**Hand-over after the visit: teaching robot base**

The customer supplies robotics kits to technical schools. They want a driving base, about 100 a year, to sell with their own lessons and add-ons. It is a middle-priced product: schools compare prices, but it must survive years of students.

What they need:
- Run on smooth, dry indoor floors at 0.25 m/s, and cross 3 mm floor joints with the load in the middle.
- Turn on the spot in a 0.9 m aisle.
- Carry 5 kg on top, and not tip at rest when students put it at an edge.
- Fit a storage bay 500 mm long, 350 mm wide and 280 mm high, with everything that sticks out.
- Weigh 14 kg at most. One person carries it in both hands, load included.
- Run 2 hours at 60 W from its own 24 V supply. Recharge without opening it, and never drive while plugged in. A school technician changes the batteries without removing the top.
- Follow a 20 mm floor line, and sense obstacles at every side and corner.
- Have an emergency stop at the rear that takes a 150 N palm blow. The computer must stay on when it is pressed.
- Show a status light that is visible from all round.
- With covers on, no finger should reach anything that turns.

Parts they already stock, which must fit:
- Single-board computer, 85 x 56 mm, M2.5 holes on 58 x 49 mm.
- Ultrasonic modules, 45 x 20 mm, with two 16 mm cans 26 mm apart.
- Add-ons that use 4 mm holes on a 19.5 mm grid, with 20 mm openings for their cables.
- Standard 22 mm panel controls.

We are a sheet-metal and small machining shop. At this volume there is no money for tools for the body, and one fitter builds each robot from start to finish.

The designer's answer:

## What the floor and the students ask

My mass estimate is 11.2 kg. A tally of the pieces comes nearer 12.3 kg, so I use that for loads. With 5 kg on top, each carrying hand takes 17.3 x 9.81 / 2 = 85 N.

The 3 mm joint sizes the drive. Acceleration to 0.25 m/s in half a second needs only 17.3 x 0.5 = 9 N. A 40 mm rear ball carrying 80 N needs 80 x tan(arccos(17/20)) = 50 N to climb the joint.

## Three supports, so that both wheels always press

| Choice | Taken | Set aside, and why |
|---|---|---|
| Supports | two driven front wheels, one rear ball | Wheels amidships with a ball at each end turn tighter, but four supports can lift a driven wheel on a 3 mm joint |
| Rear support | ball unit | A swivel castor swings round on reversing and pushes the heading off |
| Drive | stepper, 2:1 belt | Direct drive peaks at 2 x 0.8 N m / 0.05 m = 32 N, under the 50 N needed |
| Frame | three decks on posts | A folded box has side walls where the batteries must come out |
| Body | folded sheet fairings | A moulded shell needs tools that 100 a year won't repay |

The tyre centres stand 283 mm apart and the ball 308 mm behind the axle. I estimate 52 % of the weight on the wheels, which puts the centre of mass 67 mm inside the tipping line. The cover's worst corner lies 112 mm outside that line. At rest, and with the lighter of the two masses, 11.2 x 67 = 750 kg mm holds against 5 x 112 = 560 kg mm.

The rear selector handle sweeps the widest circle, about 390 mm in radius.

## Wheel drives ahead of the batteries

The wheels are 100 mm in diameter, so 0.25 m/s is 48 rpm at the wheel and 96 rpm at the motor. A NEMA 23 stepper with 1.2 N m holding torque gives about half of that running: 0.6 x 2 x 0.95 = 1.1 N m at the wheel, or 44 N for the pair. The 1.5 N m peak gives 60 N, enough for the joint. The tyres then need a grip of 50 / 88 = 0.57.

Belt reduction also solves the width. The two wheel shafts end 60 mm apart, while two motors in line would need 112 mm. The motors therefore sit behind the axle. Their brackets slide 6 mm in chassis slots to tension the belts.

Each shaft runs in two 6000-2RS bearings, 50 mm apart. A 5 kg load at the front corner puts 78 N on one wheel, so the outer bearing sees 78 x 106.5 / 50 = 166 N. Wheel load, belt and traction together bend the shaft with about 6.4 N m. On a 10 mm seat that is 6,400 / 98 = 65 MPa, or 163 MPa with a notch factor of 2.5 at the shoulder, under stainless 303's fatigue limit of about 240 MPa.

Steps are counted, with no encoder. A full step is 314 / 400 = 0.8 mm of travel. A stalled wheel loses count unnoticed, so the customer must say whether the lessons need encoders.

## Decks, posts and a top that takes add-ons

The 3 mm lower chassis carries drives, ball and batteries. The 2 mm middle chassis carries electronics and sensors. The cover is 8 mm acrylic on four posts, 300 mm apart lengthwise. With 50 N in the middle, the weakest section is about 176 mm wide between holes: 50 x 300 / 4 / (176 x 8² / 6) = 2 MPa. Holes may treble that, still under the 10 MPa that acrylic bears for years. The cover sags about 1 mm.

Eight flaps folded up from the middle chassis hold the ultrasonic modules, one for each side and corner. They could go on the fairings, but then eight sensor leads would have to come off with the skin.

Five reflective sensors look down 7.7 mm above the floor. The inner three are 12 mm apart, so a 20 mm line reaches the next sensor after 2 mm of drift. An infrared sensor also looks ahead through the nose.

## Fairings that locate themselves and serve as handles

Four fairings each hang on two 40 N magnets in centring cups and are held by two screws. Each is welded from an upper and a lower panel, because the light recess between them folds back on itself. Tabs in slots set the panels for welding.

The side panels turn in 17 mm above the light band, and the robot is lifted there. With 85 N at the edge over four fingers: 85 x 16 / (80 x 1.5² / 6) = 45 MPa. The opal diffuser stands 3.3 mm ahead of the light tape.

The stop button sits on the rear bevel. Two lands on the cover's rear edge back the panel's rim when it is struck.

The hems stand 20.5 mm above the floor, and the tyres stand 4 mm out of the side panels. Left so, a finger could reach tyres, belts and ball. Each side fairing therefore carries a welded tyre cover, 3 mm outside the tyre and turned in before, over and behind it. A cover that slides on from the side can't reach round the tyre's inner face, so a flat guard welded to each edge of the nose stands there. With the chassis, these also shut off the belts. A collar is glued round the ball unit. All end 6 mm above the floor, which clears a 3 mm joint. The front fairing now comes off only after the side ones.

## Supply, stop and charging

Two sealed lead-acid blocks give 24 V x 7 Ah = 168 Wh, against 60 x 2 = 120 Wh needed. They are heavy, 4.2 kg together, but the mass limit allows it and their chargers are simple.

The stop contact breaks the motor supply alone, so the computer stays on. Releasing it starts nothing until the processor arms the drives again. The charging socket has a third pole, which the charger's plug must bridge to minus; that holds the motors off.

## Leads that can't be crossed, with exceptions

Leads rise through four bushings of 21 mm bore in the middle chassis, away from the belts. Clips under the decks hold the leads of the lights, the line sensors and the infrared sensor. The cover and side fairings have 150 mm of slack, so they can be laid aside while connected. Battery, socket, stop and selector each have their own kind of plug. Audio and speaker share a two-way plug, 25 mm apart on the board. The two motors, the eight ultrasonic modules and the four light strips also have like plugs among themselves, so the fitter labels each of those leads with the name of its port.

## How the main pieces are made

| Pieces | Material | Process, and what it asks |
|---|---|---|
| Chassis, motor brackets, ball seat, keepers | aluminium 5052-H32, 2 or 3 mm | laser and bend; pressed nuts give threads in thin sheet |
| Fairing panels, tyre covers, inner guards | aluminium 5052-H32, 1.5 mm | laser, bend, TIG weld, powder; mitred flanges |
| Cover | acrylic | routed and drilled; flat |
| Posts | aluminium 6063-T6 profile | sawn, tapped |
| Diffusers | PC angle | sawn mitres |
| Bearing blocks | aluminium 6061-T6 | milled; outside and bores in one clamping |
| Shafts | stainless steel 303 | turned, both bearing seats ground in one holding |
| Hubs, collars | aluminium 6061-T6 | turned; the hub's cup is milled round its boss |
| Tyres | natural rubber | pressed in a small two-part mould |
| Centring cups | free-cutting steel | turned, zinc-plated |
| Battery strap | ABS, 4 mm | routed, bent hot; can't short a terminal |
| Boards | FR4 | etched, placed, soldered |

Motors, belts, pulleys, bearings, ball unit, batteries, controls and sensors are bought.

## Building it, and changing a battery

The fitter works upward: ball unit and drives on the lower chassis, then strap, posts and batteries. The middle chassis is fitted out on the bench and lowered on. Front and rear fairings follow, then wiring and tests, the side fairings and the cover.

To change batteries, the technician takes two screws from the right fairing and two from the keeper behind it, pulls the fuse and the four push-on terminals, and draws the blocks out by their ribbons. The top stays on.

## Check against the brief

- **Storage bay:** met. 443.5 mm over the selector handle, 317 mm over the tyre covers (about 330 mm once they stand 10 mm off the tyres), 251 mm over the charging socket.
- **Mass:** met by estimate, 11.2 to 12.3 kg, or up to 13.3 kg with the 9 Ah blocks. Weigh the first one.
- **Speed:** met by calculation, 0.25 m/s at 48 rpm.
- **3 mm joint:** to be tested. 60 N peak against 50 N, if the tyres grip.
- **Turning aisle:** met, 0.78 m.
- **5 kg on top, no tipping at rest:** met by calculation, with a margin of 1.3 at the worst corner.
- **Carrying by hand:** to be tested. The panel's edge is strong enough, at 45 MPa against a yield of about 190; welds and screws need a pull test, and adult fingers must fit a recess 15.5 mm high.
- **Two hours at 60 W:** likely missed. It takes 71 % of the nominal charge, and lead-acid gives about 70 % at this rate, less with age. 9 Ah blocks of the same size must go in, about 1 kg heavier in all.
- **Charging without driving off:** missed. It depends on a charger plug with the bridge; without one the robot can drive, so a contact that any plug opens must be added. Recharging closed is met, by the cover's socket.
- **Battery change:** met, four screws.
- **20 mm line:** to be tested on the school's floor; thresholds are taught in software.
- **Obstacles at sides and corners:** to be tested. Eight modules cover all faces, but the corner ones sit 1.7 mm behind the skin and must hear their echoes through its holes.
- **Stop:** the 150 N blow is to be tested; the computer stays on by the circuit.
- **All-round light:** met, a band on all eight faces. It is dimmer near the four lead holes, where the tape stops short.
- **Fingers:** missed, even while the robot stands on the floor. The gap under covers, guards and collar is 6 mm, and the widest other way in, between a tyre cover's rear end and the chassis, is 27 - 19.5 = 7.5 mm. ISO 13857 asks 10 mm of distance behind a 6 mm slot and 20 mm behind this one; the tyre lies 4.5 mm behind its cover's face and 17 mm behind this gap. Covers and inner guards must stand 10 mm off the tyre, and this gap must close to 6 mm. When the robot is lifted, tyres and ball lie open from below, so the stop must be pressed first.
- **Stocked parts, grid and controls:** met to the brief's sizes, except the on/off button: it is drawn at 19 mm and must become a 22 mm one.
- **Price:** not costed. Parts and hours must be priced before release.
- **Years of students:** not shown. The customer must name the yearly hours, for an endurance run of drives and controls.

design.py (build123d, millimetres) builds the pieces and their assembly, and ends with product, the parts list, where each made piece names the folder of its shop programs. Its other words: bodies: what moves as one, the first standing still; joins: how the copies of a body hold; joints: a tree, each at 0 in the pose drawn; holds_by: the pair that keeps a setting, or hand, or load; couples: gears, screws, belts and cables; rolls: how it runs on the floor; cables: drawn only; order: each copy with the way it comes from, and how far; show: about six seconds of the product at work; along: threaded on before the wire is fixed; in_place: wound, tied or threaded where it sits; carries: the load of its use; yearly: how many are made in a year; spec: the ratings, loads, sizes and flows of such a product; drives: what moves each axis; tools: tool points with their payload. Part 1 of 3:

FILE: design.py
"""Differential-drive teaching robot: two belt-driven front wheels, a rear ball, three decks on profile columns, four folded fairings.
The front is toward -y, the robot's left toward +x."""
import math

from build123d import *


RIGHT, LEFT = SIDES = (-1, 1)
UP, DOWN = (0, 0, 1), (0, 0, -1)
ON = (Align.CENTER, Align.CENTER, Align.MIN)
UNDER = (Align.CENTER, Align.CENTER, Align.MAX)
TAN_MITRE = math.tan(math.radians(22.5))
DRILL_POINT = math.tan(math.radians(31))  # height of a 118 degree point for each mm of radius
CLEAR = {2: 2.2, 2.5: 2.7, 3: 3.4, 4: 4.5, 5: 5.5, 8: 9}  # clearance holes by thread
CLINCH = {3: (4.2, 6.3, 1.5), 4: (5.4, 7.9, 2)}  # self-clinching nuts: shank, body, height
STANDOFF_HOLE = {2: 4.2, 2.5: 4.2, 3: 4.2, 4: 7.1}  # self-clinching standoffs
LOCK_NUT = (13, 6.8, 9.2)  # M8 nylon-insert nut: across flats, hexagon, height
WASHER = {4: (9, 4.3, 0.8), 8: (16, 8.4, 1.6)}  # outside, bore, thickness

# Shell
WIDTH, LENGTH, CORNER = 300, 420, 52
SIDE_HALF, END_HALF, CORNER_HALF = LENGTH / 2 - CORNER, WIDTH / 2 - CORNER, CORNER / math.sqrt(2)
SKIN = SKIN_R = 1.5  # fairing sheet and its inside bend radius
SEAM = 0.25  # half the gap of a mitre
TOP_Z, RIM_Z, BEVEL_Z, BEVEL_ANGLE = 244, 243.5, 209, 30
BAND_TOP, LEDGE_Z, CREASE_Z, HEM_Z = 146, 129, 89, 20.5
LOWER_SHIFT = 3.5  # the shell below the light band stands this far back
SKIRT_INSET = 20
LEDGE, UPSTAND_Z = 22, 150  # wall behind the diffuser
EAR_Z, SIDE_EAR = 157, (104, 145)  # ears that join the lower side panels to the upper ones
ROOF, TONGUE, TONGUE_TAB = 10, (54, 88), (61, 81)  # an upper end panel turns in over the light band, and its tongues plug into the lower one
GRIP = 17  # an upper side panel turns in over the whole depth of the light band
TAB, TAB_PLAY = (139, 150), 0.2
LEAD_HOLE, LEAD_BUSH = 6.3, (4.3, 6, 9, 1)  # for the light strips' leads; bush: bore, shank, flange and its thickness
LEAD_EDGE, LEAD_GAP = 6.5, 7.5  # a lead hole lies between its upstand's end and its strip's end, this far from each
ARCH_Y, ARCH_R, SKIRT_END_Y = -143, 56.5, -90
CORNER_ARCH = ((34, 61), (45.5, 97.2), (72.5, 105.5))  # along the corner face, height; its tip nearly meets the inner guard
NOSE_CREASE_Z, NOSE_INSET, NOSE_FOOT_Z, NOSE_HALF = 84.5, 28.5, 35, 123.5
LIP = 34  # under the nose
GUARD_OUT, GUARD_X, GUARD_Y, GUARD_Z = 8.5, 122, (-203.5, -86.5), (6, 111.5)  # tyre covers: how far they stand outside the side panels, and their limits
INNER_GUARD = [(-201, 6), (-89.5, 6), (-89.5, 25), (-164, 25), (-175, 36), (-175, 80), (-183, 80), (-183, 108.5), (-201, 108.5)]  # y, z
NOSE_SLOT, NOSE_SLOT_PITCH, NOSE_SLOT_START, NOSE_SLOT_END, NOSE_SLOT_Z = 3.4, 19, 5.5, 35.5, 42
EYE_D, EYE_X, EYE_Z = 9, 11, 45.5
SKIRT_SCREW_Y, SKIRT_SCREW_Z = (6.5, 42.5), 57
SKIRT_HOLE = 5.5  # lets each fairing be set to its neighbours and to the transducers
SKIRT_LEGS = [(45, SKIRT_INSET * math.sqrt(2)), (-45, CREASE_Z - SKIRT_INSET - HEM_Z)]
SKIRT_SCREW_DOWN = CREASE_Z - SKIRT_INSET - SKIRT_SCREW_Z
REAR_SCREW_X = 57
LIP_SCREW = (50, -138)
DIFFUSER_W, DIFFUSER_H, DIFFUSER_T, DIFFUSER_INSET = 15, 15, 1.5, 17
STRIP_W, STRIP_T, STRIP_Z, LED_W, LED_H = 10, 0.4, 139, 5, 1.3  # chip-on-board RGB tape: one unbroken line of light
SIDE_STRIP, END_STRIP, STRIP_PAD, STRIP_PITCH = 280, 270, 3, 2.5  # lengths; the four solder pads on a strip's face at a cut end
WIRE_D, WIRE_PITCH, WIRE_ARCH = 1.2, 1.3, 4.4  # a strip's four wires, and how far they stand off its upstand to turn into their hole

# Cover
COVER_T = 8
COVER_INSET, COVER_SCREW = 21.8, (97.5, 150)
COVER_LAND, COVER_RAMP, NUT_RELIEF = (15, 30), 6, 2  # two lands bear the rear fairing's rim when the stop button is struck; its nut lies between them
RIM_INSET = (RIM_Z - BEVEL_Z) * math.tan(math.radians(BEVEL_ANGLE)) + SKIN * math.cos(math.radians(BEVEL_ANGLE))
GRID, GRID_HOLE, PORT_D, CENTRE_D = 19.5, 4, 20, 24
GRID_ROWS = {0: (1, 2, 3, 4, 5, 7, 9), 1: range(2, 10), 2: range(3, 10), 4: range(2, 10)}  # holes in each column of the grid
PORT_X, PORT_ROWS = 90.5, (6, -6, -8)
PORT_BOLT_X = (71, 110)
RAY, ARCS = (44, 94.5), ((23.5, 84), (39, 64))  # radial slots from, to; curved slots: radius, sweep
LIFT_SLOT, LIFT_ROWS = (18, 23), (-6, -9)
SOCKET_Y, SOCKET_HOLE, SOCKET_SCREW, SOCKET_BOLT = 156, 24, (9.5, 12), 3.2  # D-size flange: hole 24, screws on 19 x 24
SOCKET_FLANGE, SOCKET_RING, SOCKET_DEEP = (26, 31, 4.5), 2.5, 19
SOCKET_TABS = (-1, 0, 1)  # inhibit, minus, plus
SOCKET_FRAME_T = 3  # threaded frame under the cover, which spreads the screws' load

# Frame
CHASSIS_T, CHASSIS_R, CHASSIS_Z = 3, 4, 27
FLOOR_Z = CHASSIS_Z + CHASSIS_T
CHASSIS_FRONT, PULLEY_NOTCH = -166, (98, -126)
SIDE_LINE, REAR_LINE = WIDTH / 2 - SKIRT_INSET - SKIN, LENGTH / 2 + LOWER_SHIFT - SKIRT_INSET - SKIN  # inside of the skirts
SIDE_EDGE, SKIRT_GAP, TYRE_RELIEF = (-87, 148), 1, 7
FLANGE_Z, FLANGE_EAR_Z, FLANGE_EAR = 45, 66, 12
DECK_T = DECK_R = 2
DECK_Z, DECK_INSET, FLAP_Z = 152, 27, 187
DECK_TOP = DECK_Z + DECK_T
FLAP_INSET, CORNER_FLAP_INSET = 17.6, 20.8  # the end fairings slide on aslant to the corner cans, which stay 1.7 behind the skin, more than the bends scatter
SIDE_FLAP, END_FLAP, CORNER_FLAP = 100, 54, 27  # half widths
FLAP_NOTCH = (8, 4)  # for a module's plug: half width, depth under the cans' centres
COLUMN, COLUMN_SLOT, COLUMN_CORE, COLUMN_TAP, COLUMN_THREAD = 20, 6, 4.2, 5, 14  # 20 x 20 profile, slot 6, its core tapped M5
INSERT_D, INSERT_L, INSERT_SUNK = 4.9, 8, 0.5  # M4 wire thread inserts for the cover's screws
LOWER_COLUMN = (80, 116)
LOWER_COLUMN_L, UPPER_COLUMN_L = DECK_Z - FLOOR_Z, TOP_Z - COVER_T - DECK_TOP
MAGNET_D, MAGNET_H, MAGNET_STANDOFF, SIDE_MAGNET, END_MAGNET = 16, 4.5, 12, 86, 46
STRIKE_D, STRIKE_H, STRIKE_HOLE, STRIKE_BORE, STRIKE_MOUTH, STRIKE_TAPER = 22, 7, 8, 16.3, 20.3, 30  # cups that centre a fairing on its magnets before it reaches its middle cans
STRIKE_T = FLAP_INSET + DECK_T - MAGNET_STANDOFF - MAGNET_H - SKIN
STRIKE_LEAD = (STRIKE_MOUTH - STRIKE_BORE) / 2 / math.tan(math.radians(STRIKE_TAPER))
DECK_BUSHINGS, FLOOR_BUSHING_AT = ((-77, -68), (77, -68), (-45, 122), (45, 122)), (-20, -85)
BUSHING, BUSHING_BORE, BUSHING_FLANGE = 25, 21, 1.6  # the leads' plugs pass through
LEAVES, LEAF_T, LEAF_SLIT, LEAF_EYE = 8, 0.5, 0.6, 10.6  # a bushing's leaves give way to a plug and close round its lead
BUNDLE, TIE, TIE_HEAD = 8.6, (1, 2.5), (3.6, 5, 4.7)  # tie: thickness and width
CLIP_HOLE, CLIP_FOOT, CLIP_DROP, CLIP_LOOP = 4.8, 10, 6.5, 3.2  # push-mount ties that grip the leads under deck and chassis
DECK_CLIPS = {  # x, y, and the heading of the lead; the side fairings' slack hangs from theirs in the rear bay, where nothing turns
    "front": (100, -112, 90), "left": (100, 134, 180), "rear": (70, 152, 180), "right": (-100, 134, 0), "line": (-36, -85, 180), "ranger": (30, -128, 45)}
FLOOR_CLIP = (-20, -108, 90)  # holds the line board's lead off the floor

# Wheels and drives
WHEEL_D, TYRE_W, HUB_D, WHEEL_X = 100, 25, 80, 154
LUGS, GROOVE_W, GROOVE_DEEP, GLUE_GAP = 34, 3.4, 4, 0.1
AXLE_Y, AXLE_Z = -148, WHEEL_D / 2
HUB_RIM, HUB_DISC, BOSS_D, HUB_BORE_DEEP, HUB_SCREW_AT = 2.5, 4, 26, 30, 8
SHAFT_D, SHAFT_SEAT, SHAFT_PLAY, SHAFT_BODY, SHAFT_FLAT, SHAFT_X = 10, 10.01, 0.02, 13, 0.5, (30, 143)
BEARING_D, BEARING_W, BEARING_RING, BEARING_SEAT = 26, 8, 15.1, 26.01  # 6000-2RS: tight on its shaft (m5), sliding in an H7 seat
BEARING_X = (39, 81)  # the shaft's shoulders
BLOCK_W, BLOCK_T, BLOCK_BORE, BLOCK_SCREW, BLOCK_THREAD, BLOCK_CORE, BLOCK_DRILL = 36, 14, 22, 12, 8.2, 3.3, 9.5
BLOCK_X = (BEARING_X[0] - BLOCK_T / 2, BEARING_X[1] + BLOCK_T / 2)
DOWEL_D, DOWEL_L, DOWEL_SEAT, DOWEL_DRILL, DOWEL_HOLE, DOWEL_FLOAT = 3, 6, 2.98, 4.2, 3.3, 2  # locate the blocks on the chassis
LEAD_IN, BREAK = 0.5, 0.3  # chamfers
COLLAR_D, COLLAR_BORE = 14, 10.1
PULLEY_X, PULLEY_HUB, PULLEY_FLANGE, PULLEY_FACE = 96, 7.5, 1.2, 10.3  # HTD 3M pulleys for a 9 mm belt
PULLEY_L = PULLEY_HUB + 2 * PULLEY_FLANGE + PULLEY_FACE
HUB_X = PULLEY_X + PULLEY_L
HUB_L = WHEEL_X - HUB_X
SHAFT_L = SHAFT_X[1] - SHAFT_X[0]
SHOULDERS = [x - SHAFT_X[0] for x in BEARING_X]
FLAT_FROM = PULLEY_X - SHAFT_X[0]
COLLAR_L = PULLEY_X - BEARING_X[1] - BEARING_W
BELT_PITCH, BELT_W, BELT_TEETH, BELT_BACK, BELT_LAND = 3, 9, 85, 0.8, 0.38  # HTD 255-3M-9
BELT_TOOTH = ((0.35, 1.15), (0.65, 0.94), (0.88, 0.55), (1.05, 0))
WHEEL_TEETH, MOTOR_TEETH = 40, 20
WHEEL_PITCH_R, MOTOR_PITCH_R = (n * BELT_PITCH / (2 * math.pi) for n in (WHEEL_TEETH, MOTOR_TEETH))
BELT_SPAN = BELT_TEETH * BELT_PITCH / 2 - math.pi * (WHEEL_PITCH_R + MOTOR_PITCH_R) / 2
BELT_CENTRES = (BELT_SPAN + math.sqrt(BELT_SPAN ** 2 - 2 * (WHEEL_PITCH_R - MOTOR_PITCH_R) ** 2)) / 2
BELT_SLANT = math.asin((WHEEL_PITCH_R - MOTOR_PITCH_R) / BELT_CENTRES)
BELT_RUN = BELT_CENTRES * math.cos(BELT_SLANT)
MOTOR_S, MOTOR_L, MOTOR_BOLTS, MOTOR_PILOT, MOTOR_SHAFT, MOTOR_SHAFT_L = 56.4, 56, 47.14, 38.1, 6.35, 21  # NEMA 23
MOTOR_FRONT, MOTOR_REAR, PILOT_PLAY = 5, 14, 0.4
MOTOR_X, MOTOR_Z = 92, 70
MOTOR_Y = AXLE_Y + math.sqrt(BELT_CENTRES ** 2 - (MOTOR_Z - AXLE_Z) ** 2)
BRACKET_W, BRACKET_FOOT, BRACKET_SCREW, TENSION = 62, 29, (20, 20), 6
BALL_Y, BALL_D, BALL_CUP, BALL_H, BALL_LIP, BALL_STEM, BALL_STEM_L = 160, 40, 56, 47, 33.4, 8, 25  # ball transfer unit; floor and cup's lip from its seat
BALL_NOTCH, BALL_MOUTH, SEAT_W, SEAT_FOOT, SEAT_SCREW = 60, 42, 44, 24, (13, 16)
SEAT_HALF, SEAT_H = BALL_NOTCH / 2 + CHASSIS_T, BALL_H + CHASSIS_T - FLOOR_Z

# Supply
BATTERY, BATTERY_Y, BATTERY_TAB = (151, 65, 94), 34, (-62, 22.5, 4)  # 12 V 7 Ah blocks
BATTERY_R = 3
RIBBON_W, RIBBON_T, RIBBON_L, RIBBON_BIGHT, RIBBON_Z = 16, 0.4, 120, 20, 65  # to draw a block out by
BATTERY_GAP = 2 * RIBBON_T
STRAP_T, STRAP_W, STRAP_FOOT, STRAP_SCREW = 4, 64, 22, (18, 15)  # plastic, so that it can't short a block that comes tabs first
STRAP_PLAY = 4  # all round the blocks, which are sold up to 1 wider and taller
CUSHION_W, CUSHION_H, CUSHION_RAMP = 10, 6, 14  # soft foam in the strap takes up that play; its ramps lead a block in
PAD_L, PAD_W, PAD_T, PAD_SQUEEZE, PAD_Z = 100, 12, 5, 1.3, 15
STRAP_HALF, STRAP_H = BATTERY[1] + BATTERY_GAP / 2 + STRAP_PLAY + STRAP_T, BATTERY[2] + STRAP_PLAY + STRAP_T
KEEPER_T, KEEPER_L, KEEPER_H, KEEPER_SCREW = 2, 112, 24, 20  # channels that clamp the batteries' ends and carry the side fairings
KEEPER_W, KEEPER_Y = SIDE_LINE - BATTERY[0] / 2 - PAD_T + PAD_SQUEEZE, sum(SKIRT_SCREW_Y) / 2
FUSE_AT, FUSE_SCREW = (-103, 131), 22
STOP_ALONG, STOP_HEAD, STOP_RISE, STOP_TRAVEL, STOP_DEEP = 21.5, 32, 22, 4, 38
PANEL_HOLE, PANEL_KEY, BUTTON_HOLE = 22.5, (3.2, 13), 19.4  # 22 mm controls with the key of IEC 60947-5-1, and a 19 mm button
CONTROL_X, CONTROL_Z = 72, 185

# Sensors and boards
SONAR_Z, CAN_D, CAN_H, CAN_PITCH, CAN_HOLE, CAN_MESH = 172, 16, 12, 26, 17, 12.6
SONAR_BOARD, SONAR_SCREW, SONAR_SPACER, CRYSTAL = (45, 20), (20.5, 8.2), 6, (11, 4.7, 3.7)  # HC-SR04 outline, on clinch standoffs
PCB_T = 1.6
RANGER_SPACER, RANGER_HOLES, RANGER_LENSES, RANGER_EAR_T = 12, 37, 20, 1.5  # GP2Y0A21 outline
RANGER_SCREW_X = (RANGER_HOLES / 2 + NOSE_SLOT_PITCH) / 2
LINE_W, LINE_FRONT, LINE_CHAMFER, LINE_SPACER = 147, -205, 10, 5  # the spacers' length sets the sensors' height, 7.7 as drawn
LINE_D, LINE_STUD, LINE_TAPPED = 60, 6, 4  # the board's depth; the spacers' male and female threads
LINE_SCREW_X, LINE_SCREW_Y, LINE_SENSOR_X, LINE_SENSOR_Y = (-67.5, 0, 67.5), -156, (-46, -12, 0, 12, 46), -195
LINE_Y, LINE_Z = LINE_FRONT + LINE_D / 2, HEM_Z - LINE_SPACER
LINE_PORT = (-20, -152)
SENSOR_CLIP, SENSOR_CLIP_HOLE = 1.9, 2.5  # TCRT5000 mounting clips
BOARD, BOARD_Y, BOARD_EDGE, BOARD_CORNER, BOARD_STANDOFF = (200, 150), 30, 5, 3, 10
BOARD_Z = DECK_Z + BOARD_STANDOFF
COMPUTER, COMPUTER_AT, COMPUTER_HOLES, COMPUTER_STANDOFF = (85, 56), (-5, -100), (58, 49), 8  # 85 x 56 single-board computer, its ports toward the free deck
COMPUTER_USB, COMPUTER_POWER, COMPUTER_AUDIO = (44.5, -19, PCB_T + 4.5), (-31.3, -29, PCB_T + 1.8), (11.5, -30, PCB_T + 3.2)
COMPUTER_LEADS = {  # moulded plugs: place, way out, shell, grip
    "USB-A plug": (COMPUTER_USB, (1, 0, 0), (12, 4.5, 9), (16, 8, 28)), "USB-C plug": (COMPUTER_POWER, (0, -1, 0), (8.2, 2.4, 6.6), (12, 6.4, 22)),
    "Jack plug": (COMPUTER_AUDIO, (0, -1, 0), (3.5, 3.5, 14), (6.4, 6.4, 25))}
SPEAKER_AT, SPEAKER_CUT, SPEAKER_BOLTS = (0, -158), 37, 33
PLUGS = {  # keyed headers with their plugs: ways, pitch, depth, height. Each supply, switch and voltage has a kind of its own
    "Two-way plug": (2, 2.5, 5.8, 10), "Three-way plug": (3, 2.5, 5.8, 10), "Four-way plug": (4, 2.5, 5.8, 10), "Seven-way plug": (7, 2.5, 5.8, 10),
    "Power plug": (2, 3.96, 8.5, 16), "Motor plug": (4, 3.96, 8.5, 16), "USB-B plug": (3, 3.5, 11, 30), "Battery plug": (2, 5, 5.2, 20), "Stop plug": (2, 5.5, 5.4, 22),
    "Socket plug": (3, 3, 5, 18), "Selector plug": (2, 3.81, 7.3, 19), "Computer plug": (2, 5, 8.5, 16), "Light plug": (4, 2, 4.5, 8)}
PLUG_HOLES = {  # count, pitch, offset, diameter
    "Power plug": (2, 3.96, 0, 1.7), "Motor plug": (4, 3.96, 0, 1.7), "USB-B plug": (2, 12.04, 0.74, 2.3), "Battery plug": (2, 5, 0, 1.8), "Computer plug": (2, 5, 0, 1.7)}
PORTS = {  # on the control board: plug, x, y, turn
    "on/off": ("Power plug", -76, 66, 0), "battery": ("Battery plug", -61, 66, 0), "socket": ("Socket plug", -46, 66, 0),
    "selector": ("Selector plug", -31, 66, 0), "stop": ("Stop plug", -79, -4, 0), "computer": ("Computer plug", -26, -66, 0),
    "motor right": ("Motor plug", -72, -66, 0), "motor left": ("Motor plug", 72, -66, 0), "usb": ("USB-B plug", -46, -64, 0),
    "audio": ("Two-way plug", -13, -67, 0), "speaker": ("Two-way plug", 12, -67, 0), "ranger": ("Three-way plug", 93, -50, 90),
    "line": ("Seven-way plug", -93, -42, -90),
    "sonar front": ("Four-way plug", 26, -67, 0), "sonar front left": ("Four-way plug", 93, -16, 90), "sonar left": ("Four-way plug", 93, 36, 90),
    "sonar rear left": ("Four-way plug", 93, 54, 90), "sonar rear": ("Four-way plug", 14, 67, 0), "sonar rear right": ("Four-way plug", -93, 54, 90),
    "sonar right": ("Four-way plug", -93, 36, 90), "sonar front right": ("Four-way plug", -93, -18, 90),
    "light front": ("Light plug", 93, -33, 90), "light left": ("Light plug", 93, 18, 90), "light rear": ("Light plug", 31, 67, 0),
    "light right": ("Light plug", -93, 18, 90)}


# ---------------------------------------------------------------- Places

def aim(at, way):
    """A place whose z points that way."""
    return Plane(at, z_dir=way).location


def mirrored(x, y):
    return [(i * x, j * y) for j in SIDES for i in SIDES]


def octagon(inset):
    x, y, cut = WIDTH / 2 - inset, LENGTH / 2 - inset, CORNER - inset * (1 - TAN_MITRE)
    return [(x, y - cut), (x - cut, y), (cut - x, y), (-x, y - cut), (-x, cut - y), (cut - x, -y), (x - cut, -y), (x, cut - y)]


def cover_outline():
    rim, corners = LENGTH / 2 - RIM_INSET, octagon(COVER_INSET)
    land = [(COVER_LAND[1] + COVER_RAMP, LENGTH / 2 - COVER_INSET), (COVER_LAND[1], rim), (COVER_LAND[0], rim), (COVER_LAND[0] - COVER_RAMP, rim - NUT_RELIEF)]
    return corners[:2] + land + [(-x, y) for x, y in land[::-1]] + corners[2:]


# The middle of each face of the shell, at floor level; its outside is toward -y
FACES = {name: Pos(x, y) * Rot(Z=45 * k) for k, (name, x, y) in enumerate((
    ("front", 0, -LENGTH / 2), ("front left", END_HALF + CORNER / 2, -SIDE_HALF - CORNER / 2),
    ("left", WIDTH / 2, 0), ("rear left", END_HALF + CORNER / 2, SIDE_HALF + CORNER / 2),
    ("rear", 0, LENGTH / 2), ("rear right", -END_HALF - CORNER / 2, SIDE_HALF + CORNER / 2),
    ("right", -WIDTH / 2, 0), ("front right", -END_HALF - CORNER / 2, -SIDE_HALF - CORNER / 2)))}
LOWER = {name: Pos(0, LOWER_SHIFT) * face for name, face in FACES.items()}
FAIRINGS = ("front", "left", "rear", "right")
CORNERS = [name for name in FACES if name not in FAIRINGS]
WINGS = [Pos(side * (END_HALF + CORNER / 2), CORNER / 2) * Rot(Z=45 * side) for side in SIDES]  # the corner faces of an end fairing
SIDE_REACH, END_REACH, CORNER_REACH = (half - LEDGE * TAN_MITRE for half in (SIDE_HALF, END_HALF, CORNER_HALF))  # half lengths of the upstands
SIDE_LEAD, CORNER_LEAD = SIDE_REACH - LEAD_EDGE, CORNER_REACH - LEAD_EDGE
LEADS = {name: (LOWER[face] * Pos(end * x, LEDGE, STRIP_Z), end) for name, face, x, end in (  # each fairing's lead hole, and the end of its face where it lies
    ("front", "front left", CORNER_LEAD, 1), ("left", "left", SIDE_LEAD, 1), ("rear", "rear left", CORNER_LEAD, -1), ("right", "right", SIDE_LEAD, -1))}
FLAPS = {name: (CORNER_FLAP_INSET, CORNER_FLAP, ()) if name in CORNERS else (FLAP_INSET, SIDE_FLAP, (-SIDE_MAGNET, SIDE_MAGNET)) if name in ("left", "right")
         else (FLAP_INSET, END_FLAP, (-END_MAGNET, END_MAGNET)) for name in FACES}  # inset, half width, magnets
OUTWARD, INWARD = Rot(X=90), Rot(X=-90)
RISING, FALLING = Plane((0, 0, 0), x_dir=(-1, 0, 0), z_dir=(0, 1, 0)), Plane((0, 0, 0), x_dir=(1, 0, 0), z_dir=(0, 1, 0))
NOSE_Y = -LENGTH / 2 + LOWER_SHIFT + NOSE_INSET
LIP_Y = NOSE_Y + NOSE_FOOT_Z - HEM_Z
BOARD_SCREWS = [(i * (BOARD[0] / 2 - BOARD_EDGE), j * (BOARD[1] / 2 - BOARD_EDGE)) for i in (-1, 0, 1) for j in (-1, 0, 1) if i or j]
COMPUTER_SCREWS = [(x + (COMPUTER_HOLES[0] - COMPUTER[0]) / 2 + 3.5, y) for x, y in mirrored(COMPUTER_HOLES[0] / 2, COMPUTER_HOLES[1] / 2)]
COMPUTER_PLACE = Pos(*COMPUTER_AT, DECK_Z + COMPUTER_STANDOFF)
LINE_OUTLINE = [(side * x, y) for side in SIDES for x, y in
                [(LINE_W / 2 - LINE_CHAMFER, -LINE_D / 2), (LINE_W / 2, LINE_CHAMFER - LINE_D / 2), (LINE_W / 2, LINE_D / 2)][::side]]
LINE_PLACE = Pos(0, LINE_Y, LINE_Z) * Rot(Y=180)  # its parts face the floor
BALL_SCREWS = [(x, BALL_Y + y) for x, y in mirrored(SEAT_HALF + SEAT_SCREW[1], SEAT_SCREW[0])]
STRAP_SCREWS = [(x, BATTERY_Y + y) for x, y in mirrored(STRAP_SCREW[0], STRAP_HALF + STRAP_SCREW[1])]
GRID_HOLES = [(i * column * GRID, j * row * GRID) for column, rows in GRID_ROWS.items() for row in rows for i in SIDES[:1 + bool(column)] for j in SIDES
              if not (column == 1 and j * row in LIFT_ROWS)] + [p for x in PORT_BOLT_X for p in mirrored(x, GRID)]
COVER_PORTS = [(0, row * GRID) for row in PORT_ROWS] + [(side * PORT_X, 0) for side in SIDES]
LIFT_SLOTS = [(side * sum(LIFT_SLOT) / 2, row * GRID) for side in SIDES for row in LIFT_ROWS]
SOCKET_SCREWS = [(side * SOCKET_SCREW[0], -side * SOCKET_SCREW[1]) for side in SIDES]
SONAR_SCREWS = [(side * SONAR_SCREW[0], side * SONAR_SCREW[1]) for side in SIDES]
STOP_PLACE = Pos(0, 0, BEVEL_Z) * Rot(X=-BEVEL_ANGLE) * Pos(0, 0, STOP_ALONG) * OUTWARD
SELECTOR_PLACE, BUTTON_PLACE = (Pos(side * CONTROL_X, 0, CONTROL_Z) * OUTWARD for side in SIDES)
MOTOR_BOLT_PLACES = mirrored(MOTOR_BOLTS / 2, MOTOR_BOLTS / 2)


def block_screws(side):
    return [(side * x, AXLE_Y + k * BLOCK_SCREW) for x in BLOCK_X for k in SIDES]


def bracket_screws(side):
    return [(side * (MOTOR_X + BRACKET_SCREW[0]), MOTOR_Y + k * BRACKET_SCREW[1]) for k in SIDES]


def keeper_screws(side):
    return [(side * (SIDE_LINE - KEEPER_W / 2), KEEPER_Y + k * KEEPER_SCREW) for k in SIDES]


def on_axle(side, x, turn=0):
    """A place on the axle: z points outward, x toward the motor's axis."""
    return Plane((side * x, AXLE_Y, AXLE_Z), x_dir=(0, MOTOR_Y - AXLE_Y, MOTOR_Z - AXLE_Z), z_dir=(side, 0, 0)).location * Rot(Z=turn)


def on_wheel(side, x):
    """On the axle, turned so that the large pulley meshes with the belt."""
    mesh = math.degrees(BELT_PITCH / 2 / WHEEL_PITCH_R - BELT_SLANT) % (360 / WHEEL_TEETH)
    return on_axle(side, x, mesh + (45 if side == RIGHT else -135))


def on_rotor(side, x):
    """On the motor's axis, turned so that the small pulley meshes with the belt."""
    mesh = math.degrees(math.pi / 2 - BELT_SLANT - (BELT_PITCH / 2 - BELT_RUN) / MOTOR_PITCH_R) % (360 / MOTOR_TEETH)
    return on_axle(side, x) * Pos(BELT_CENTRES, 0) * Rot(Z=mesh + (36 if side == RIGHT else -144))


def on_motor(side):
    return Plane((side * MOTOR_X, MOTOR_Y, MOTOR_Z), x_dir=UP, z_dir=(side, 0, 0)).location


def on_flap(name, x=0, y=0, behind=0):
    """A place on a flap's outer face, or behind it, at the transducers' height: z points outward."""
    return FACES[name] * Pos(x, FLAPS[name][0] + behind, SONAR_Z + y) * OUTWARD


def on_sonar(name):
    return on_flap(name, behind=DECK_T - SONAR_SPACER - PCB_T)


def on_board(name):
    plug, x, y, turn = PORTS[name]
    return Pos(x, BOARD_Y + y, BOARD_Z + PCB_T) * Rot(Z=turn)


# ---------------------------------------------------------------- Sheet-metal features
# A plane is one face of the sheet, with the metal on its +z side. Flanges are measured between mould lines.

def setback(angle, t=SKIN, r=SKIN_R):
    return (r + t * (angle > 0)) * math.tan(math.radians(abs(angle)) / 2)


def wall(plane, outline, t=SKIN):
    """A flat wall."""
    with BuildSketch(plane) as sketch:
        Polygon(*outline, align=None)
    extrude(sketch.sketch, amount=t, dir=plane.z_dir)


def box_outline(x0, x1, y0, y1):
    return [(x0, y0), (x1, y0), (x1, y1), (x0, y1)]


def fold(plane, at, span, angle, t=SKIN, r=SKIN_R):
    """A bend along x at the mould line y = at, toward +z if positive. Gives the plane of the flange."""
    start = at - setback(angle, t, r)
    with BuildSketch(Plane(plane.location * Pos(0, start) * Rot(X=90))) as section:
        Polygon(*box_outline(*sorted(span), 0, t), align=None)
    centre = plane.from_local_coords((0, start, r + t if angle > 0 else -r))
    revolve(section.sketch, Axis(centre, plane.x_dir * math.copysign(1, angle)), abs(angle))
    return Plane(plane.location * Pos(0, at) * Rot(X=angle))


def flanges(plane, at, legs, t=SKIN, r=SKIN_R, within=(-math.inf, math.inf)):
    """A run of flanges, each (angle, length, span at its root, span at its tip); the bends stay within a span. Gives their planes."""
    planes = []
    for (angle, length, root, tip), following in zip(legs, [leg[0] for leg in legs[1:]] + [0]):
        plane = fold(plane, at, (max(root[0], within[0]), min(root[1], within[1])), angle, t, r)
        near, far = setback(angle, t, r), length - setback(following, t, r)
        wall(plane, [(root[0], near), (root[1], near), (tip[1], far), (tip[0], far)], t)
        planes.append(plane)
        at = length
    return planes


def pierce(plane, d, points, t=SKIN):
    """Round holes through a wall."""
    with BuildSketch(plane) as sketch:
        with Locations(*points):
            Circle(d / 2)
    extrude(sketch.sketch, amount=t, dir=plane.z_dir, mode=Mode.SUBTRACT)


def mitre(half, depth):
    """Half the length of a face, that deep inside the shell."""
    return half - depth * TAN_MITRE - SEAM


def mitred(half, legs):
    """Spans for flanges (angle, length) that meet their neighbours at both ends of a face."""
    out, depth, heading = [], 0, 0
    for (angle, length), following in zip(legs, [leg[0] for leg in legs[1:]] + [0]):
        heading += math.radians(angle)
        root, tip = (mitre(half, depth + y * math.sin(heading) + SKIN * max(math.cos(heading), 0)) for y in (setback(angle), length - setback(following)))
        out.append((angle, length, (-root, root), (-tip, tip)))
        depth += length * math.sin(heading)
    return out


def upright_bends(low, high):
    """The two 45 degree bends between the middle face of an end fairing and its corner faces."""
    for side in SIDES:
        fold(Plane((0, 0, 0), x_dir=(0, 0, side), z_dir=(0, 1, 0)), END_HALF, (side * low, side * high), 45)


def end_faces():
    """The three faces of an end fairing: place, half length, and the flat's two ends."""
    bent, free = setback(45), CORNER_HALF - mitre(CORNER_HALF, SKIN)
    return [(Location(), END_HALF, bent - END_HALF, END_HALF - bent),
            (WINGS[0], CORNER_HALF, free - CORNER_HALF, CORNER_HALF - bent), (WINGS[1], CORNER_HALF, bent - CORNER_HALF, CORNER_HALF - free)]


def upper_face(place, half, x0, x1, roof):
    """Sensor wall and bevel of one face, and its return over the light band. Gives the return's plane."""
    plane = Plane(place * RISING.location)
    wall(plane, box_outline(-x1, -x0, BAND_TOP + setback(90), BEVEL_Z - setback(BEVEL_ANGLE)))
    flanges(plane, BEVEL_Z, mitred(half, [(BEVEL_ANGLE, (RIM_Z - BEVEL_Z) / math.cos(math.radians(BEVEL_ANGLE)))]), within=(-x1, -x0))
    pierce(plane, CAN_HOLE, [(side * CAN_PITCH / 2, SONAR_Z) for side in SIDES])
    return flanges(Plane(place * FALLING.location), -BAND_TOP, mitred(half, [(90, roof)]))[0]


def light_recess(place, half):
    """Ledge and upstand of the light band on one face. Gives the upstand's plane."""
    return flanges(Plane(place * RISING.location), LEDGE_Z, mitred(half, [(90, LEDGE), (-90, UPSTAND_Z - LEDGE_Z)]))[1]


def ear(upstand, span):
    """An ear that rises from the upstand and turns outward. Gives the plane of its top."""
    wall(upstand, box_outline(*span, UPSTAND_Z - LEDGE_Z, EAR_Z - LEDGE_Z - setback(-90)))
    return fold(upstand, EAR_Z - LEDGE_Z, span, -90)


# ---------------------------------------------------------------- Fairings

def make_side_upper_panel():
    with BuildPart() as panel:
        upper_face(Location(), SIDE_HALF, -mitre(SIDE_HALF, SKIN), mitre(SIDE_HALF, SKIN), GRIP)
        with BuildSketch(RISING):  # slots for the lower panel's tabs
            with Locations(*[(side * sum(TAB) / 2, EAR_Z + SKIN / 2) for side in SIDES]):
                Rectangle(TAB[1] - TAB[0] + 2 * TAB_PLAY, SKIN + 2 * TAB_PLAY)
        extrude(amount=SKIN, mode=Mode.SUBTRACT)
    return panel.part


def make_right_lower_panel():
    """Its +x is the front."""
    half = mitre(SIDE_HALF, SKIN)
    arch_x, skirt_end = LOWER_SHIFT - ARCH_Y, LOWER_SHIFT - SKIRT_END_Y
    arch_foot = arch_x - math.sqrt(ARCH_R ** 2 - (CREASE_Z + setback(45) - AXLE_Z) ** 2)
    with BuildPart() as panel:
        with BuildSketch(FALLING):
            Polygon(*box_outline(-half, half, setback(90) - LEDGE_Z, -CREASE_Z - setback(45)), align=None)
            with Locations((arch_x, -AXLE_Z)):
                Circle(ARCH_R, mode=Mode.SUBTRACT)
        extrude(amount=SKIN, dir=FALLING.z_dir)
        slope, skirt = mitred(SIDE_HALF, SKIRT_LEGS)
        planes = flanges(FALLING, -CREASE_Z, [(*slope[:2], (slope[2][0], arch_foot), (slope[3][0], skirt_end)),
                                              (*skirt[:2], (skirt[2][0], skirt_end), (skirt[3][0], skirt_end))])
        pierce(planes[1], SKIRT_HOLE, [(LOWER_SHIFT - y, SKIRT_SCREW_DOWN) for y in SKIRT_SCREW_Y])
        upstand = light_recess(Location(), SIDE_HALF)
        pierce(upstand, LEAD_HOLE, [(SIDE_LEAD, STRIP_Z - LEDGE_Z)])
        for side in SIDES:
            top = ear(upstand, [side * x - LOWER_SHIFT for x in SIDE_EAR])
            outline = [(SIDE_EAR[0], setback(-90)), (SIDE_EAR[1], setback(-90)), (TAB[1] + 2, LEDGE / 2), (TAB[1] + 2, LEDGE - SKIN), (TAB[1], LEDGE - SKIN),
                       (TAB[1], LEDGE), (TAB[0], LEDGE), (TAB[0], LEDGE - SKIN), (SIDE_EAR[0], LEDGE - SKIN)]
            wall(top, [(side * x - LOWER_SHIFT, y) for x, y in outline])
    return panel.part


def make_left_lower_panel():
    with BuildPart() as panel:
        add(make_right_lower_panel())
        mirror(about=Plane.YZ, mode=Mode.REPLACE)
    return panel.part


def make_right_tyre_cover():
    """A pan over the wheel, in the right lower panel's place; its +x is the front. Its top and rear end are welded to that panel."""
    low, top = GUARD_Z
    front, rear = (LOWER_SHIFT - y for y in GUARD_Y)
    back, depth, skirt = setback(90), GUARD_OUT + WIDTH / 2 - GUARD_X, GUARD_OUT + SKIRT_INSET
    outer = Plane(Pos(0, -GUARD_OUT) * RISING.location)
    with BuildPart() as cover:
        wall(outer, box_outline(back - front, -rear - back, low, top - back))
        roof = fold(outer, top, (back - front, -rear - back), 90)
        wall(roof, [(back - front, back), (back - front, depth), (GUARD_OUT - depth - SIDE_HALF - 2, depth), (-SIDE_HALF, GUARD_OUT - 2),  # clear of the front fairing
                    (3 - SIDE_HALF, GUARD_OUT), (-rear - back, GUARD_OUT), (-rear - back, back)])
        for end, at, edge in ((1, front, [(low, depth), (top - back, depth)]),
                              (-1, rear, [(low, depth), (HEM_Z - 1, depth), (HEM_Z - 1, skirt), (CREASE_Z - SKIRT_INSET - 1, skirt),
                                          (CREASE_Z - 1, GUARD_OUT), (top - back, GUARD_OUT)])):
            plane = fold(Plane((0, -GUARD_OUT, 0), x_dir=(0, 0, end), z_dir=(0, 1, 0)), end * at, (end * low, end * (top - back)), 90)
            wall(plane, [(end * z, y) for z, y in [(low, back), *edge, (top - back, back)]])
    return cover.part


def make_left_tyre_cover():
    with BuildPart() as cover:
        add(make_right_tyre_cover())
        mirror(about=Plane.YZ, mode=Mode.REPLACE)
    return cover.part


def make_inner_guard():
    """A flat cheek between the nose's edge and the tyre."""
    with BuildPart() as guard:
        with BuildSketch(Plane.YZ):
            Polygon(*INNER_GUARD, align=None)
        extrude(amount=SKIN / 2, both=True)
    return guard.part


def end_upper_panel(reach):
    """Three faces over a light recess whose upstand lies that far in. Two tongues stop on it, and their tabs set the height and the side for the weld."""
    with BuildPart() as panel:
        roofs = [upper_face(*face, ROOF) for face in end_faces()]
        upright_bends(BAND_TOP + setback(90), BEVEL_Z - setback(BEVEL_ANGLE))
        tongue = [(TONGUE[0], ROOF), (TONGUE[1], ROOF), (TONGUE[1], reach), (TONGUE_TAB[1], reach), (TONGUE_TAB[1], reach + SKIN),
                  (TONGUE_TAB[0], reach + SKIN), (TONGUE_TAB[0], reach), (TONGUE[0], reach)]
        for side in SIDES:
            wall(roofs[0], [(side * x, y) for x, y in tongue])
    return panel.part


def make_front_upper_panel():
    return end_upper_panel(LEDGE + LOWER_SHIFT)


def make_rear_upper_panel():
    with BuildPart() as panel:
        add(end_upper_panel(LEDGE - LOWER_SHIFT))
        for place, d in ((STOP_PLACE, PANEL_HOLE), (SELECTOR_PLACE, PANEL_HOLE), (BUTTON_PLACE, BUTTON_HOLE)):
            with Locations(place):
                Hole(d / 2, SKIN)
        with Locations(STOP_PLACE, SELECTOR_PLACE):
            Box(*PANEL_KEY, SKIN, align=(Align.CENTER, Align.MIN, Align.MAX), mode=Mode.SUBTRACT)
    return panel.part


def end_recess(end):
    """Light recess round the three faces of an end fairing, with the lead hole at that end and slots for the upper panel's tabs."""
    upstand, *wings = [light_recess(place, half) for place, half, x0, x1 in end_faces()]
    pierce(wings[SIDES.index(end)], LEAD_HOLE, [(-end * CORNER_LEAD, STRIP_Z - LEDGE_Z)])
    with BuildSketch(upstand) as slots:
        with Locations(*[(side * sum(TONGUE_TAB) / 2, BAND_TOP + SKIN / 2 - LEDGE_Z) for side in SIDES]):
            Rectangle(TONGUE_TAB[1] - TONGUE_TAB[0] + 2 * TAB_PLAY, SKIN + 2 * TAB_PLAY)
    extrude(slots.sketch, amount=SKIN, dir=upstand.z_dir, mode=Mode.SUBTRACT)


def make_front_lower_panel():
    top, crease = LEDGE_Z - setback(90), NOSE_CREASE_Z + setback(45)
    bent, free = setback(45), CORNER_HALF + mitre(CORNER_HALF, SKIN)
    root, nose = (-mitre(END_HALF, 3.5), mitre(END_HALF, 3.5)), (-NOSE_HALF + 0.5, NOSE_HALF - 0.5)
    slope_length, skirt_top = NOSE_INSET * math.sqrt(2), NOSE_CREASE_Z - NOSE_INSET
    with BuildPart() as panel:
        wall(FALLING, box_outline(bent - END_HALF, END_HALF - bent, -top, -crease))
        for side, wing in zip(SIDES, WINGS):  # corner faces with the wheel arch
            tip, crown, seam = [(side * (min(s, free) - CORNER_HALF), -z) for s, z in CORNER_ARCH]
            inner = side * (bent - CORNER_HALF)
            plane = Plane(wing * FALLING.location)
            with BuildSketch(plane):
                with BuildLine():
                    Polyline(seam, (seam[0], -top), (inner, -top), (inner, bent / math.sqrt(2) - NOSE_CREASE_Z), tip)
                    ThreePointArc(tip, crown, seam)
                make_face()
            extrude(amount=SKIN, dir=plane.z_dir)
        upright_bends(crease, top)
        end_recess(LEADS["front"][1])
        slope, skirt, chin, lip = flanges(FALLING, -NOSE_CREASE_Z, [
            (45, slope_length, root, nose), (-45, skirt_top - NOSE_FOOT_Z, nose, nose), (45, (NOSE_FOOT_Z - HEM_Z) * math.sqrt(2), nose, nose), (45, LIP, nose, nose)])
        for plane, rows, start, end in ((slope, (0,), NOSE_SLOT_START, NOSE_SLOT_END), (slope, (-2, -1, 1, 2), NOSE_SLOT_START, slope_length + NOSE_SLOT),
                                        (skirt, (-2, -1, 1, 2), -NOSE_SLOT, skirt_top - NOSE_SLOT_Z)):  # sensor slots
            with BuildSketch(plane):
                with Locations(*[(k * NOSE_SLOT_PITCH, (start + end) / 2) for k in rows]):
                    SlotOverall(end - start, NOSE_SLOT, rotation=90)
            extrude(amount=2 * SKIN, both=True, mode=Mode.SUBTRACT)
        pierce(skirt, EYE_D, [(side * EYE_X, skirt_top - EYE_Z) for side in SIDES])
        pierce(lip, CLINCH[3][0], [(x, LINE_SCREW_Y - LIP_Y) for x in LINE_SCREW_X])
        pierce(lip, SKIRT_HOLE, [(side * LIP_SCREW[0], LIP_SCREW[1] - LIP_Y) for side in SIDES])
    return panel.part


def make_rear_lower_panel():
    top, crease = LEDGE_Z - setback(90), CREASE_Z + setback(45)
    with BuildPart() as panel:
        skirts = []
        for place, half, x0, x1 in end_faces():
            plane = Plane(place * FALLING.location)
            wall(plane, box_outline(x0, x1, -top, -crease))
            skirts.append(flanges(plane, -CREASE_Z, mitred(half, SKIRT_LEGS), within=(x0, x1))[1])
        upright_bends(crease, top)
        end_recess(LEADS["rear"][1])
        pierce(skirts[0], SKIRT_HOLE, [(side * REAR_SCREW_X, SKIRT_SCREW_DOWN) for side in SIDES])
    return panel.part


def diffuser(half):
    """Opal angle, mitred at both ends; its corner lies on x and its flat leg points outward along +y."""
    inner = mitre(half, DIFFUSER_INSET)
    outer = inner + DIFFUSER_W * TAN_MITRE
    with BuildPart() as angle:
        with BuildSketch(Plane.YZ):
            Polygon((0, 0), (DIFFUSER_W, 0), (DIFFUSER_W, DIFFUSER_T), (DIFFUSER_T, DIFFUSER_T), (DIFFUSER_T, DIFFUSER_H), (0, DIFFUSER_H), align=None)
        extrude(amount=half, both=True)
        with BuildSketch():
            Polygon((-inner, 0), (inner, 0), (outer, DIFFUSER_W), (-outer, DIFFUSER_W), align=None)
        extrude(amount=DIFFUSER_H, mode=Mode.INTERSECT)
    return angle.part


def make_side_diffuser():
    return diffuser(SIDE_HALF)


def make_end_diffuser():
    return diffuser(END_HALF)


def make_corner_diffuser():
    return diffuser(CORNER_HALF)


def make_cover():
    with BuildPart() as cover:
        with BuildSketch():
            Polygon(*cover_outline(), align=None)
            with Locations(*GRID_HOLES):
                Circle(GRID_HOLE / 2, mode=Mode.SUBTRACT)
            with Locations(*COVER_PORTS):
                Circle(PORT_D / 2, mode=Mode.SUBTRACT)
            Circle(CENTRE_D / 2, mode=Mode.SUBTRACT)
            with PolarLocations(sum(RAY) / 2, 4, start_angle=45):
                SlotCenterToCenter(RAY[1] - RAY[0], GRID_HOLE, mode=Mode.SUBTRACT)
            for radius, sweep in ARCS:
                for middle in (0, 180):
                    with BuildLine(mode=Mode.PRIVATE) as path:
                        CenterArc((0, 0), radius, middle - sweep / 2, sweep)
                    SlotArc(path.wire(), GRID_HOLE, mode=Mode.SUBTRACT)
            with Locations(*LIFT_SLOTS):
                SlotCenterToCenter(LIFT_SLOT[1] - LIFT_SLOT[0], GRID_HOLE, mode=Mode.SUBTRACT)
            with Locations(*mirrored(*COVER_SCREW)):
                Circle(CLEAR[4] / 2, mode=Mode.SUBTRACT)
            with Locations((0, SOCKET_Y)):
                Circle(SOCKET_HOLE / 2, mode=Mode.SUBTRACT)
                SlotCenterPoint((0, 0), SOCKET_SCREWS[0], GRID_HOLE, mode=Mode.SUBTRACT)  # the screws' holes open into it and leave no web to crack
        extrude(amount=COVER_T)
    return cover.part


# ---------------------------------------------------------------- Frame

def skirt_flange(plane, line, half, screws, base_z, t, r):
    """A flange on the mould line y = line, with an ear for the nuts that carry a fairing."""
    flange = fold(plane, line, (-half, half), 90, t, r)
    edge = [(half, setback(90, t, r)), (half, FLANGE_Z - base_z), (max(screws) + FLANGE_EAR, FLANGE_EAR_Z - base_z)]
    wall(flange, edge + [(-x, y) for x, y in edge[::-1]], t)
    pierce(flange, CLINCH[4][0], [(x, SKIRT_SCREW_Z - base_z) for x in screws], t)

def make_lower_chassis():
    """Its underside is z = 0."""
    t, r = CHASSIS_T, CHASSIS_R
    back = setback(90, t, r)
    half = SIDE_LINE - SKIRT_GAP
    edge = [(PULLEY_NOTCH[0], CHASSIS_FRONT), PULLEY_NOTCH, (half - TYRE_RELIEF, PULLEY_NOTCH[1]), (half - TYRE_RELIEF, SIDE_EDGE[0] - TYRE_RELIEF),
            (half, SIDE_EDGE[0]), (half, SIDE_EDGE[1]), (2 * REAR_SCREW_X - BALL_NOTCH / 2, REAR_LINE - back)]
    with BuildPart() as chassis:
        with BuildSketch():
            Polygon(*edge, *[(-x, y) for x, y in edge[::-1]], align=None)
            with Locations(*mirrored(*LOWER_COLUMN)):
                Circle(CLEAR[COLUMN_TAP] / 2, mode=Mode.SUBTRACT)
            with Locations(*block_screws(RIGHT), *block_screws(LEFT)):
                Circle(CLEAR[4] / 2, mode=Mode.SUBTRACT)
            with Locations(*[(side * BLOCK_X[1], AXLE_Y) for side in SIDES]):
                Circle(DOWEL_HOLE / 2, mode=Mode.SUBTRACT)
            with Locations(*[(side * BLOCK_X[0], AXLE_Y) for side in SIDES]):  # the inner dowels float along the axle
                SlotCenterToCenter(DOWEL_FLOAT, DOWEL_HOLE, mode=Mode.SUBTRACT)
            with Locations(*bracket_screws(RIGHT), *bracket_screws(LEFT)):  # the motors slide here to tension the belts
                SlotCenterToCenter(TENSION, CLEAR[4], rotation=90, mode=Mode.SUBTRACT)
            with Locations(*BALL_SCREWS, *STRAP_SCREWS, *keeper_screws(RIGHT), *keeper_screws(LEFT)):
                Circle(CLINCH[4][0] / 2, mode=Mode.SUBTRACT)
            with Locations(*[(FUSE_AT[0], FUSE_AT[1] + k * FUSE_SCREW) for k in SIDES]):
                Circle(CLINCH[3][0] / 2, mode=Mode.SUBTRACT)
            with Locations(*[(side * LIP_SCREW[0], LIP_SCREW[1]) for side in SIDES]):
                Circle(STANDOFF_HOLE[4] / 2, mode=Mode.SUBTRACT)
            with Locations((0, BALL_Y)):
                Circle(BALL_NOTCH / 2, mode=Mode.SUBTRACT)
                Rectangle(BALL_MOUTH, BALL_NOTCH, align=(Align.CENTER, Align.MIN), mode=Mode.SUBTRACT)
            with Locations(FLOOR_BUSHING_AT):
                Circle(BUSHING / 2, mode=Mode.SUBTRACT)
            with Locations(FLOOR_CLIP[:2]):
                Circle(CLIP_HOLE / 2, mode=Mode.SUBTRACT)
        extrude(amount=t)
        for side in SIDES:
            skirt_flange(Plane(Pos(side * REAR_SCREW_X, 0)), REAR_LINE, REAR_SCREW_X - BALL_NOTCH / 2, [0], CHASSIS_Z, t, r)
    return chassis.part


def make_middle_chassis():
    """Its underside is z = 0."""
    t, r = DECK_T, DECK_R
    back, height, sonar = setback(90, t, r), FLAP_Z - DECK_Z, SONAR_Z - DECK_Z
    with BuildPart() as deck:
        with BuildSketch():
            Polygon(*octagon(DECK_INSET), align=None)
            for name, (inset, half, magnets) in FLAPS.items():  # necks of the flaps
                with Locations(FACES[name]):
                    Polygon(*box_outline(-half, half, inset + back, DECK_INSET + 5), align=None)
            with Locations(*mirrored(*LOWER_COLUMN), *mirrored(*COVER_SCREW)):
                Circle(CLEAR[COLUMN_TAP] / 2, mode=Mode.SUBTRACT)
            with Locations(*[(x, BOARD_Y + y) for x, y in BOARD_SCREWS], *[(COMPUTER_AT[0] + x, COMPUTER_AT[1] + y) for x, y in COMPUTER_SCREWS]):
                Circle(STANDOFF_HOLE[3] / 2, mode=Mode.SUBTRACT)
            with Locations(*DECK_BUSHINGS):
                Circle(BUSHING / 2, mode=Mode.SUBTRACT)
            with Locations(*[clip[:2] for clip in DECK_CLIPS.values()]):
                Circle(CLIP_HOLE / 2, mode=Mode.SUBTRACT)
            with Locations(SPEAKER_AT):
                Circle(SPEAKER_CUT / 2, mode=Mode.SUBTRACT)
                with GridLocations(SPEAKER_BOLTS, SPEAKER_BOLTS, 2, 2):
                    Circle(CLINCH[3][0] / 2, mode=Mode.SUBTRACT)
        extrude(amount=t)
        for name, (inset, half, magnets) in FLAPS.items():
            flap = fold(Plane(FACES[name] * Rot(Z=180)), -inset, (-half, half), 90, t, r)
            edge = [(half, back), (half, height - 2), (half - 2, height), (FLAP_NOTCH[0], height), (FLAP_NOTCH[0], sonar - FLAP_NOTCH[1])]
            wall(flap, edge + [(-x, y) for x, y in edge[::-1]], t)
            pierce(flap, STANDOFF_HOLE[2], [(-x, sonar + y) for x, y in SONAR_SCREWS], t)
            if magnets:
                pierce(flap, STANDOFF_HOLE[3], [(x, sonar) for x in magnets], t)
    return deck.part


def column_outline():
    """One side of the slotted profile, turned four times."""
    half, slot = COLUMN / 2, COLUMN_SLOT / 2
    side = [(half, 0.5 - half), (half, -slot), (8.2, -slot), (8.2, -5.5), (6.7, -5.5), (4, -2.8), (4, 2.8), (6.7, 5.5), (8.2, 5.5), (8.2, slot), (half, slot), (half, half - 0.5)]
    return [p for c, s in ((1, 0), (0, 1), (-1, 0), (0, -1)) for p in [(c * x - s * y, s * x + c * y) for x, y in side]]


def column(length, top_thread):
    with BuildPart() as profile:
        with BuildSketch():
            Polygon(*column_outline(), align=None)
            Circle(COLUMN_CORE / 2, mode=Mode.SUBTRACT)
        extrude(amount=length)
        for d, z in ((COLUMN_TAP, 0), (top_thread, length - COLUMN_THREAD)):
            with Locations((0, 0, z)):
                Cylinder(d / 2, COLUMN_THREAD, align=ON, mode=Mode.SUBTRACT)
    return profile.part


def make_lower_column():
    return column(LOWER_COLUMN_L, COLUMN_TAP)


def make_upper_column():
    return column(UPPER_COLUMN_L, INSERT_D)


def top_hat(half, height, width, foot, screw, t, r):
    """A top-hat section that spans y, with two screw holes in each foot; the feet stand on z = 0. Gives the plane of its top."""
    span, reach = (-width / 2, width / 2), half - setback(90, t, r)
    top = Plane(Pos(0, 0, height) * Rot(X=180))
    wall(top, box_outline(*span, -reach, reach), t)
    for turn in (0, 180):
        leg, sole = flanges(Plane(top.location * Rot(Z=turn)), half, [(90, height - t, span, span), (-90, foot, span, span)], t, r)
        pierce(sole, CLEAR[4], [(side * screw[0], screw[1]) for side in SIDES], t)
    return top


def make_battery_strap():
    with BuildPart() as strap:
        top_hat(STRAP_HALF, STRAP_H, STRAP_W, STRAP_FOOT, STRAP_SCREW, STRAP_T, STRAP_T)
    return strap.part


def make_strap_cushion():
    """It is stuck on at y = 0, and the blocks slide along x."""
    half = STRAP_W / 2
    with BuildPart() as cushion:
        with BuildSketch():
            Polygon((-half, 0), (half, 0), (half, CUSHION_H / 4), (half - CUSHION_RAMP, CUSHION_H), (CUSHION_RAMP - half, CUSHION_H), (-half, CUSHION_H / 4), align=None)
        extrude(amount=CUSHION_W)
    return cushion.part


def make_battery_keeper():
    """A channel on z = 0: the fairing lies against y = 0, the pad on its other flange against the batteries."""
    t, span = KEEPER_T, (-KEEPER_L / 2, KEEPER_L / 2)
    back = setback(90, t, t)
    with BuildPart() as keeper:
        wall(Plane.XY, box_outline(*span, back - KEEPER_W, -back), t)
        pierce(Plane.XY, CLEAR[4], [(side * KEEPER_SCREW, -KEEPER_W / 2) for side in SIDES], t)
        skirt_flange(Plane.XY, 0, KEEPER_L / 2, [y - KEEPER_Y for y in SKIRT_SCREW_Y], FLOOR_Z, t, t)
        flanges(Plane(Rot(Z=180)), KEEPER_W, [(90, KEEPER_H, span, span)], t, t)
    return keeper.part


def make_battery_pad():
    with BuildPart() as pad:
        with BuildSketch():
            RectangleRounded(PAD_L, PAD_W, 2)
        extrude(amount=PAD_T)
    return pad.part


def make_ball_seat():
    """It bridges the chassis' notch, and the ball unit hangs under it."""
    with BuildPart() as seat:
        top = top_hat(SEAT_HALF, SEAT_H, SEAT_W, SEAT_FOOT, SEAT_SCREW, CHASSIS_T, CHASSIS_R)
        pierce(top, CLEAR[BALL_STEM], [(0, 0)], CHASSIS_T)
    return seat.part


def make_ball_collar():
    """Keeps fingers from the ball; its lower end is z = 0."""
    return tube(BALL_CUP + 4, BALL_CUP + GLUE_GAP, 20)


def make_strike():
    """Its back is z = 0."""
    hole, bore, mouth, outside = STRIKE_HOLE / 2, STRIKE_BORE / 2, STRIKE_MOUTH / 2, STRIKE_D / 2
    with BuildPart() as cup:
        with BuildSketch(Plane.XZ):
            Polygon((hole, 0), (outside, 0), (outside, STRIKE_H - BREAK), (outside - BREAK, STRIKE_H), (mouth, STRIKE_H),
                    (bore, STRIKE_H - STRIKE_LEAD), (bore, STRIKE_T), (hole, STRIKE_T), align=None)
        revolve(axis=Axis.Z)
    return cup.part


# ---------------------------------------------------------------- Drives

def make_motor_bracket():
    """The motor's face lies on x = 0, the foot on z = 0."""
    t, r = CHASSIS_T, CHASSIS_R
    half, centre = BRACKET_W / 2, MOTOR_Z - FLOOR_Z
    with BuildPart() as bracket:
        foot = Plane(Rot(Z=90))
        wall(foot, [(-half, -setback(90, t, r)), (-half, 4 - BRACKET_FOOT), (4 - half, -BRACKET_FOOT), (half - 4, -BRACKET_FOOT), (half, 4 - BRACKET_FOOT), (half, -setback(90, t, r))], t)
        pierce(foot, CLINCH[4][0], [(k * BRACKET_SCREW[1], -BRACKET_SCREW[0]) for k in SIDES], t)
        face = fold(foot, 0, (-half, half), 90, t, r)
        top = centre + half + 2
        wall(face, [(-half, setback(90, t, r)), (half, setback(90, t, r)), (half, top - 3), (half - 3, top), (3 - half, top), (-half, top - 3)], t)
        pierce(face, MOTOR_PILOT + PILOT_PLAY, [(0, centre)], t)  # NEMA 23 pilot
        pierce(face, CLINCH[4][0], [(x, centre + y) for x, y in MOTOR_BOLT_PLACES], t)
    return bracket.part


def make_bearing_block():
    """The bearing goes in at z = 0; the foot is toward -y."""
    foot = FLOOR_Z - AXLE_Z
    with BuildPart() as block:
        with BuildSketch():
            Circle(BLOCK_W / 2)
            Rectangle(BLOCK_W, -foot, align=(Align.CENTER, Align.MAX))
        extrude(amount=-BLOCK_T)
        CounterBoreHole(BLOCK_BORE / 2, BEARING_SEAT / 2, BEARING_W)
        chamfer(block.edges().group_by(Axis.Z)[-1].filter_by(GeomType.CIRCLE).sort_by(SortBy.RADIUS)[0], LEAD_IN)
        with Locations(*[aim((side * BLOCK_SCREW, foot, -BLOCK_T / 2), (0, 1, 0)) for side in SIDES]):  # M4
            Cylinder(4 / 2, BLOCK_THREAD, align=ON, mode=Mode.SUBTRACT)
            Cylinder(BLOCK_CORE / 2, BLOCK_DRILL, align=ON, mode=Mode.SUBTRACT)
            with Locations((0, 0, BLOCK_DRILL)):
                Cone(BLOCK_CORE / 2, 0, BLOCK_CORE / 2 * DRILL_POINT, align=ON, mode=Mode.SUBTRACT)
        with Locations(aim((0, foot, -BLOCK_T / 2), (0, 1, 0))):  # dowel
            Cylinder(DOWEL_SEAT / 2, DOWEL_DRILL, align=ON, mode=Mode.SUBTRACT)
            Cone(DOWEL_SEAT / 2 + BREAK, DOWEL_SEAT / 2, BREAK, align=ON, mode=Mode.SUBTRACT)
            with Locations((0, 0, DOWEL_DRILL)):
                Cone(DOWEL_SEAT / 2, 0, DOWEL_SEAT / 2 * DRILL_POINT, align=ON, mode=Mode.SUBTRACT)
    return block.part
